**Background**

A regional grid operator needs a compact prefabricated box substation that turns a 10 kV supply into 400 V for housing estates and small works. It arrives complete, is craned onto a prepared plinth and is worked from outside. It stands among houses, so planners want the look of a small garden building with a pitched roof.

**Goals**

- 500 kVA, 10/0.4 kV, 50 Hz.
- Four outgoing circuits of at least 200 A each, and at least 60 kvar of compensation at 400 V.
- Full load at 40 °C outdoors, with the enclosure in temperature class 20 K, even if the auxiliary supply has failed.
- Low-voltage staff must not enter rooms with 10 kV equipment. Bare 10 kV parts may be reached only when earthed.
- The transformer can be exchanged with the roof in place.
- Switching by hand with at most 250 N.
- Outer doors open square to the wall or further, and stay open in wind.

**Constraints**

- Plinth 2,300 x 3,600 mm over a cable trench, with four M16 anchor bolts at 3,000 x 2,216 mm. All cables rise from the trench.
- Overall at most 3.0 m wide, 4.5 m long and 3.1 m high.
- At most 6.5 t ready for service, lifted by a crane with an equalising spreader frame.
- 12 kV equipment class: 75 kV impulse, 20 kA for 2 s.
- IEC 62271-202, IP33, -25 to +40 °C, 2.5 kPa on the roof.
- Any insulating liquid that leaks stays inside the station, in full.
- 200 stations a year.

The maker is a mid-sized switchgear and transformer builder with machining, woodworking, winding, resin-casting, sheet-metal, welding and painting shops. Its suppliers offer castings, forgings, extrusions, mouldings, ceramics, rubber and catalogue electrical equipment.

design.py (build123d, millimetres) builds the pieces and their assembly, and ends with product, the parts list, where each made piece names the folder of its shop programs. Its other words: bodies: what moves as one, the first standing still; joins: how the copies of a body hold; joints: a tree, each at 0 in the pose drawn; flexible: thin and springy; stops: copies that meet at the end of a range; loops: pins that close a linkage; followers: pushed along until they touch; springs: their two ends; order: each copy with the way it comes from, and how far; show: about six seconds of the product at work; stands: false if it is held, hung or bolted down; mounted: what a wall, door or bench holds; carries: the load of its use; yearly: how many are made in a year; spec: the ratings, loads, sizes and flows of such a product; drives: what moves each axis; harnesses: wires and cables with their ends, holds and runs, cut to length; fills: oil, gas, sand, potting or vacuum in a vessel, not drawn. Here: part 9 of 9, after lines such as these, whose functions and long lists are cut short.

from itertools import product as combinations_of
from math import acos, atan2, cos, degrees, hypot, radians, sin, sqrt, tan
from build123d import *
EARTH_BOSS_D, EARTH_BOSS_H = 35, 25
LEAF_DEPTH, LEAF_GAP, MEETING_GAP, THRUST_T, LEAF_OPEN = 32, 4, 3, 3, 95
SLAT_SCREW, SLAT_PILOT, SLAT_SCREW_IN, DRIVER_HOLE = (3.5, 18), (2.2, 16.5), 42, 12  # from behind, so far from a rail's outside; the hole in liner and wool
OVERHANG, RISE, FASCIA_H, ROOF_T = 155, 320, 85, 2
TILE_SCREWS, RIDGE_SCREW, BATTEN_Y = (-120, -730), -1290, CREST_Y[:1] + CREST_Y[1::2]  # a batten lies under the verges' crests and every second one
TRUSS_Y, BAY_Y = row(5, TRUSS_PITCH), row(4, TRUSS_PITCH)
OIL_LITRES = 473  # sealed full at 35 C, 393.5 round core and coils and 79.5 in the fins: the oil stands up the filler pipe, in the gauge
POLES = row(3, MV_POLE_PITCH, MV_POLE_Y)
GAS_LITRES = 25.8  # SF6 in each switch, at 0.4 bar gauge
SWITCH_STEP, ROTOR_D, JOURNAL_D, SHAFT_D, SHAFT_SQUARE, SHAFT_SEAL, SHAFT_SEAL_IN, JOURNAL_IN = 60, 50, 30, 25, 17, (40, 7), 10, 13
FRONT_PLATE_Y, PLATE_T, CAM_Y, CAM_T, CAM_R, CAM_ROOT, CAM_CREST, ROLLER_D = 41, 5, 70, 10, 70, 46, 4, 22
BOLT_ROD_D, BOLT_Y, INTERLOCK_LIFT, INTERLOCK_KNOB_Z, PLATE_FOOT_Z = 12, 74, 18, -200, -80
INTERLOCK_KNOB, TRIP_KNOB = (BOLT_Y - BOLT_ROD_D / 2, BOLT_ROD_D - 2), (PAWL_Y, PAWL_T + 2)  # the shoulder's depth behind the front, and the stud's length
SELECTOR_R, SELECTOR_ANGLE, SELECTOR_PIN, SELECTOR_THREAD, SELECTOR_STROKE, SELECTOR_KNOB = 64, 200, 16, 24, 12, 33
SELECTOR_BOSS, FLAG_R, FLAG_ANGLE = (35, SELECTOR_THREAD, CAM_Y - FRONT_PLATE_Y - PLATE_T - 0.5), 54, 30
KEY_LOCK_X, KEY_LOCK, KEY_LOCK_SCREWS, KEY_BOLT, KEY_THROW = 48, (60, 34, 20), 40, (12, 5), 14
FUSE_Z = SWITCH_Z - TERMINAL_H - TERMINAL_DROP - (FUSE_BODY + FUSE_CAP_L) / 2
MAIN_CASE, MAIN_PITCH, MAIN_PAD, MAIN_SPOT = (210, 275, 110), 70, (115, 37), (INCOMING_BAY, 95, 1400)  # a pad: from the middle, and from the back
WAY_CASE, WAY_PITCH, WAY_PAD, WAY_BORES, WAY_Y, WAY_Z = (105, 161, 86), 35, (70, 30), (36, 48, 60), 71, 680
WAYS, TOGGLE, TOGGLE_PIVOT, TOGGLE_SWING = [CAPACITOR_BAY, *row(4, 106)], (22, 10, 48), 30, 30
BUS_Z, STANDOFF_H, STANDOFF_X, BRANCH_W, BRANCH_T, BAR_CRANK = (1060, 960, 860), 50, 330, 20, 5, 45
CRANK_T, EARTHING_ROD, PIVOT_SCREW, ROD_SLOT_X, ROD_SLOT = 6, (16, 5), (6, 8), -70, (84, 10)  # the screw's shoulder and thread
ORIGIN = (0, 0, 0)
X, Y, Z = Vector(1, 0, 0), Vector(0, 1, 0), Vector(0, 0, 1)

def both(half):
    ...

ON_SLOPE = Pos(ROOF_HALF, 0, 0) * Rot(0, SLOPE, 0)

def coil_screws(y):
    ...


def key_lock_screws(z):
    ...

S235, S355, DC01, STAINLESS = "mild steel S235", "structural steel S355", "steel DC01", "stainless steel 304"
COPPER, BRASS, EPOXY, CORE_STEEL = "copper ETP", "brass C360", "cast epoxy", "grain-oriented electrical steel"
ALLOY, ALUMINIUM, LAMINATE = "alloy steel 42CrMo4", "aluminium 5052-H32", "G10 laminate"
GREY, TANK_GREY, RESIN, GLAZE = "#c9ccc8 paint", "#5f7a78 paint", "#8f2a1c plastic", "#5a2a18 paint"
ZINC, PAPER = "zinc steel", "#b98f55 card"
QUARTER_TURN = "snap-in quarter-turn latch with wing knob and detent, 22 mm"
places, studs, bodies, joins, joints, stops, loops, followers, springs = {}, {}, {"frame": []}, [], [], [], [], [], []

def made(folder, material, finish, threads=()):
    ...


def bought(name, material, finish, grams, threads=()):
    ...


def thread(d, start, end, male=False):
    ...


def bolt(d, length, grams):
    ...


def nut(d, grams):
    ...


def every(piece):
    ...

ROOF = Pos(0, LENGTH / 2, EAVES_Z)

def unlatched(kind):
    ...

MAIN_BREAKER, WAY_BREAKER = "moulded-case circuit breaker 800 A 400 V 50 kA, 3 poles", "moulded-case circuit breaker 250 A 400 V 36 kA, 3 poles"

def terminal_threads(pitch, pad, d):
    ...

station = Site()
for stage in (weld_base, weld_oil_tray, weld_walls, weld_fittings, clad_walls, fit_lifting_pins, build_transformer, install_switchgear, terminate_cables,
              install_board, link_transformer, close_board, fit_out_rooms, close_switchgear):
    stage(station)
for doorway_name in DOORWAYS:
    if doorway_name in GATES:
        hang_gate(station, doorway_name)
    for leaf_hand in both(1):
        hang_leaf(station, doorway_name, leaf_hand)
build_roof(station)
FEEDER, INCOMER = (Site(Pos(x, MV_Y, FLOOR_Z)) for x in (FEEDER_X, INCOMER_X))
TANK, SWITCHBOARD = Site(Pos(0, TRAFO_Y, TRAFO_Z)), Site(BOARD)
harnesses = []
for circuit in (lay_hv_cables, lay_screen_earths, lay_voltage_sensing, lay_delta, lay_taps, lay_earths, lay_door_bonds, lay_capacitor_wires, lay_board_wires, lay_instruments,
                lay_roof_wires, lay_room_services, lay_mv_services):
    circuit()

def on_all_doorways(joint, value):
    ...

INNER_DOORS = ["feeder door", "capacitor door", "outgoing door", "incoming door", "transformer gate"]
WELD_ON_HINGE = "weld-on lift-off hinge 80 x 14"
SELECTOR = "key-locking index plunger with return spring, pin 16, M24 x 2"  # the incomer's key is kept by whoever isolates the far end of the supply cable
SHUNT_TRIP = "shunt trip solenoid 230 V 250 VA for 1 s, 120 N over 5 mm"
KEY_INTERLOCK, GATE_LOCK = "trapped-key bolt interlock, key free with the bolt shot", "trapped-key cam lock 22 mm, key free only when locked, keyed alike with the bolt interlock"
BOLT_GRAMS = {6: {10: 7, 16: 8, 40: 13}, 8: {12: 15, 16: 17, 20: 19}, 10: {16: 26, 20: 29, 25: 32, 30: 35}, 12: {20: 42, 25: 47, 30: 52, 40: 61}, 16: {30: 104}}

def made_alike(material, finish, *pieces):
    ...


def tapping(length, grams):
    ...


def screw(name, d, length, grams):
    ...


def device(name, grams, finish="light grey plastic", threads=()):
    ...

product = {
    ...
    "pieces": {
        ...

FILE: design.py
        "Interlock bolt": made("interlock_bolt", STAINLESS, "stainless steel", [thread(6, *[(0, y, INTERLOCK_KNOB_Z) for y in both(BOLT_ROD_D / 2)])]),
        "Interlock knob": made("interlock_knob", BRASS, "brass", [thread(6, ORIGIN, (0, 0, -INTERLOCK_KNOB[1]), True)]),
        "Trip knob": made("trip_knob", BRASS, "brass", [thread(6, ORIGIN, (0, 0, -TRIP_KNOB[1]), True)]),
        "Shaft seal": bought("rotary shaft seal 25 x 40 x 7", "rubber EPDM", "black rubber", 10),
        "Detent roller": bought("cam follower KR 22, stud M10", "bearing steel", "steel", 45, [thread(10, ORIGIN, (0, 0, -CAM_T), True)]),
        "Latch roller": bought("cam follower KR 16, stud M6", "bearing steel", "steel", 19, [thread(6, ORIGIN, (0, 0, -7.5), True)]),
        "Spring pin": bought("spring pin 4 x 32, ISO 8752", "spring steel", "blackened steel", 2),
        "Pivot screw": screw("socket shoulder screw 8 x 6, M6, ISO 7379", 6, PIVOT_SCREW[1], 9),
        "Gas gauge": bought("SF6 pressure gauge 40 mm with filling valve, M12", "brass", "stainless steel", 180, [thread(12, ORIGIN, (0, 0, -12), True)]),
        "HV fuse": bought("HV fuse 12 kV 50 A with striker, 292 mm, IEC 60282-1", "porcelain", GLAZE, 1600),
        "Surge arrester": bought("polymer surge arrester 17 kV 5 kA", "silicone", "grey rubber", 1300, [thread(12, ORIGIN, (0, 0, 22))]),
        "Voltage indicator": device("capacitive voltage indicator 12 kV, 96 x 48", 150, "black plastic"),
        "Cable gland": bought("cable gland M40 x 1.5", "PA6", "black plastic", 65, [thread(40, ORIGIN, (0, 0, -15), True)]),
        "Gland nut": bought("gland lock nut M40 x 1.5", "PA6", "black plastic", 8, [thread(40, ORIGIN, (0, 0, 7))]),
        "Deck grommet": bought("grommet 25 x 19", "rubber EPDM", "black rubber", 4),
        "Roof grommet": bought("grommet 25 x 10", "rubber EPDM", "black rubber", 4),
        "Dog pin": bought("hardened dowel pin 12 m6 x 26, ISO 8734", "steel", "steel", 23),
        "Earth selector": bought(SELECTOR, "steel", "blackened steel", 150, [thread(SELECTOR_THREAD, ORIGIN, (0, 0, 1 - PLATE_T - SELECTOR_BOSS[2]), True)]),
        "Selector pin": bought(SELECTOR, "steel", "red plastic", 150),
        "Trip coil": bought(SHUNT_TRIP, "steel", "black paint", 600, [thread(5, spot, spot + Y * 10) for spot in coil_screws(FRONT_PLATE_Y + PLATE_T)]),
        "Trip plunger": bought(SHUNT_TRIP, "steel", "steel", 23),
        "Key lock": bought(KEY_INTERLOCK, "brass", "brass", 300, [thread(5, spot, Z * 12 + spot) for spot in key_lock_screws(0)]),
        "Key bolt": bought(KEY_INTERLOCK, STAINLESS, "stainless steel", 18),
        "Gate lock body": bought(GATE_LOCK, "brass", "brass", 60),
        "Gate lock barrel": bought(GATE_LOCK, "brass", "brass", 45),
        "Gate lock tongue": bought(GATE_LOCK, "steel", ZINC, 32),
        "Cable termination": bought("cold-shrink indoor cable termination 12 kV, 35 mm2, with stress cone and screen braid", "silicone", "red rubber", 100),
        "Cable lug": bought("sealed shear-bolt cable lug 12 kV, 35 mm2, hole 13", "tinned copper", "tin", 200),
        # LV board
        **made_alike(DC01, GREY, "Board floor", "Board roof", "Board back", "Board left end", "Board right end", "Board mullion", "Board divider", "Capacitor shelf", "Mounting plate",
                     "Capacitor door", "Outgoing door", "Incoming door"),
        **made_alike(S235, GREY, "Main bracket", "Outgoing bracket", "Single bracket"),
        **made_alike(COPPER, "tin", *[f"{bar} {phase}" for bar in ("Busbar", "Branch", "Tail", "Dropper", "Link") for phase in "ABC"], "Dropper N", "Link N", "Neutral bar", "Earth bar", "Neutral earth link"),
        "Cable entry plate": made("cable_entry_plate", ALUMINIUM, "aluminium"),
        "Main breaker": bought(MAIN_BREAKER, "BMC", "dark grey plastic", 9500, terminal_threads(MAIN_PITCH, MAIN_PAD, 12)),
        "Main toggle": bought(MAIN_BREAKER, "BMC", "black plastic", 30),
        "Way breaker": bought(WAY_BREAKER, "BMC", "dark grey plastic", 2100, terminal_threads(WAY_PITCH, WAY_PAD, 8)[1::2]),
        "Way toggle": bought(WAY_BREAKER, "BMC", "black plastic", 20),
        "Flexible link": bought("tinned copper braid link 400 mm2, 800 A, ends 40 x 10", "copper", "tin", 1400),
        "Standoff insulator": bought("busbar standoff insulator 50 mm, M10, 1 kV", "BMC", "red plastic", 130, [thread(10, ORIGIN, (0, 0, 19)), thread(10, (0, 0, STANDOFF_H), (0, 0, STANDOFF_H - 19))]),
        "Power capacitor": bought("three-phase power capacitor 30 kvar 450 V with discharge resistors and overpressure disconnector", "aluminium", "aluminium", 3200, [thread(12, ORIGIN, (0, 0, -16), True)]),
        "Current transformer": device("window current transformer 800/5 A for a bar 40 x 10, with its clamp", 400, "black plastic"),
        "Contactor": device("capacitor contactor 400 V 33 kvar, coil 230 V", 1000),
        "Surge protector": device("surge protector type 2, 275 V 40 kA, 3 poles and earth", 450),
        "Miniature breaker": device("miniature circuit breaker 230 V 6 A 25 kA", 120),
        "Fan thermostat": device("temperature and humidity controller 230 V 6 A", 250),
        "Branch breaker": device("circuit breaker 400 V 63 A 25 kA, curve D, 3 poles", 370),
        "Terminal block": device("terminal strip of 34 screw terminals 4 mm2, 500 V 32 A, with plug-in bridges; 9 for N, 8 for PE", 380),
        "Power factor controller": device("power factor controller 230 V 5 W, 96 x 96", 450, "black plastic"),
        "Panel meter": device("three-phase panel meter 230 V 3 W, 96 x 96", 350, "black plastic"),
        "Cabinet heater": bought("self-limiting PTC cabinet heater 230 V 60 W with thermal fuse", "aluminium", "aluminium", 400),
        "DIN rail": bought("DIN rail 35 x 7.5, 400 long", "galvanised steel", ZINC, 135),
        "Tie mount": bought("adhesive cable tie mount 20 x 20", "PA6", "white plastic", 1),
        "Blind grommet": bought("membrane grommet M63", "rubber EPDM", "grey rubber", 18),
        "Grommet": bought("grommet 40 x 30", "rubber EPDM", "black rubber", 7),
        # Earthing, fittings and fasteners
        "Earth boss": made("earth_boss", STAINLESS, "stainless steel", [thread(12, ORIGIN, (0, 0, EARTH_BOSS_H))]),
        "Earth stud": bought("weld-on earth stud M6 with contact flange and nut", STAINLESS, "stainless steel", 28),
        "Hinge pin half": bought(WELD_ON_HINGE, "steel", GREY, 70),
        "Hinge socket half": bought(WELD_ON_HINGE, "steel", GREY, 42),
        "Latch body": bought(QUARTER_TURN, "PA6-GF30", "black plastic", 12),
        "Latch knob": bought(QUARTER_TURN, "PA6-GF30", "black plastic", 14),
        "Latch tongue": bought(QUARTER_TURN, "steel", ZINC, 32),
        **{f"Bolt M{d}x{length}": bolt(d, length, grams) for d, sizes in BOLT_GRAMS.items() for length, grams in sizes.items()},
        **{f"Nut M{d}": nut(d, grams) for d, grams in ((8, 7), (10, 12), (12, 20), (16, 48))},
        "Sheet screw": tapping(9.5, 1.5),
        "Slat screw": bought("stainless pan head wood screw 3.5 x 18, A2", STAINLESS, "stainless steel", 1.2,
                             [{"male": True, "d": SLAT_SCREW[0], "pitch": -1.6, "from": list(ORIGIN), "to": [0, 0, -SLAT_SCREW[1]]}]),
        "Sign nail": bought("stainless ring-shank nail 2 x 16 with domed head", STAINLESS, "stainless steel", 0.8),
        "Long sheet screw": tapping(13, 2),
        "Cleat bolt": bolt(8, 60, 35),
        "Screw M5x10": {"bought": "ISO4762 M5x10"},
        "Screw M5x25": {"bought": "ISO4762 M5x25"},
        "Shoulder screw": screw("slotted shoulder screw M6 x 5, DIN 923, with locking patch", 6, 9, 7),
        "Guide screw": screw("slotted shoulder screw M6 x 8, DIN 923, with locking patch", 6, 9, 8),
    },
    "bodies": bodies,
    "joins": joins,
    "joints": joints,
    "stops": stops,
    "loops": loops,
    "followers": followers,
    "springs": springs,
    "drives": [{"joint": f"fan {k}", "by": [f"Roof fan-{k}", f"Fan rotor-{k}"], "rated": 0.12, "peak": 0.18, "speed": 8400} for k in (1, 2, 3)],
    "order": station.steps,
    "harnesses": harnesses,

    "show": [{"move": on_all_doorways("lock cover", 100), "seconds": 0.5},
             {"move": on_all_doorways("handle", 90), "seconds": 0.5},
             {"move": on_all_doorways("right door", LEAF_OPEN) | on_all_doorways("lock cover", 0), "seconds": 1},
             {"move": on_all_doorways("left door", LEAF_OPEN), "seconds": 1},
             {"move": {f"fan {k}": 720 for k in (1, 2, 3)}, "seconds": 0.5, "steady": True},
             {"move": {"main breaker": TOGGLE_SWING, **unlatched("feeder")}, "seconds": 0.3},
             {"move": {"feeder switch": 2 * SWITCH_STEP}, "seconds": 0.8},
             {"move": {"feeder interlock": INTERLOCK_LIFT}, "seconds": 0.2},
             {"move": {"gate key": KEY_THROW}, "seconds": 0.2},
             {"move": {f"{door} latch": 90 for door in INNER_DOORS}, "seconds": 0.3},
             {"move": {door: 90 for door in INNER_DOORS}, "seconds": 1.2}],
    "carries": [{"on": every("Roof deck"), "newtons": 26000}],  # 2.5 kPa, IEC 62271-202
    "fills": [{"in": "Tank floor-1", "of": "mineral oil", "litres": OIL_LITRES}, *[{"in": shell, "of": "SF6", "litres": GAS_LITRES} for shell in every("Lower switch shell")]],
    "stands": False,
    "mounted": every("Side channel"),  # on its plinth, by four anchor bolts M16
    "spec": {"volts": 10000, "amps": 29, "hz": 50, "ka": 20, "bil_kv": 75, "watts_lost": 5830, "cooling": "ONAN", "ip": "IP33",
             "size": [2700, 4000, 2757], "grams": 5400000,  # with oil, an estimate
             "loads": [{"on": "Roof deck-1", "newtons": 1000, "way": [0, 0, -1], "at": station.within(ROOF * ON_SLOPE).point((RIDGE_SCREW, BAY_Y[1], FASCIA_H))},  # a fitter at the ridge
                       {"on": "Lifting boss-1", "newtons": 3700, "way": [-0.16, 0.47, 0.87]}],  # a sling at 60 degrees, with two of the four carrying
             "mates": [["Lifting boss-1", "M16"], ["HV fuse-1", "HV fuse 292"], ["DIN rail-1", "DIN rail"], ["Miniature breaker-1", "DIN foot"],
                       ["Fuse clip-1", "HV clips 292", FEEDER.point((0, POLES[-1], FUSE_Z)), [0, 0, 1]],
                       ["HV porcelain-1", "bushing 24/250"], ["LV flag-1", "bar end 50"], ["Capacitor door-1", "cutout 96"], ["Gland plate-2", "gland hole M40"], ["Earthing pad-1", "M12"]]},
}
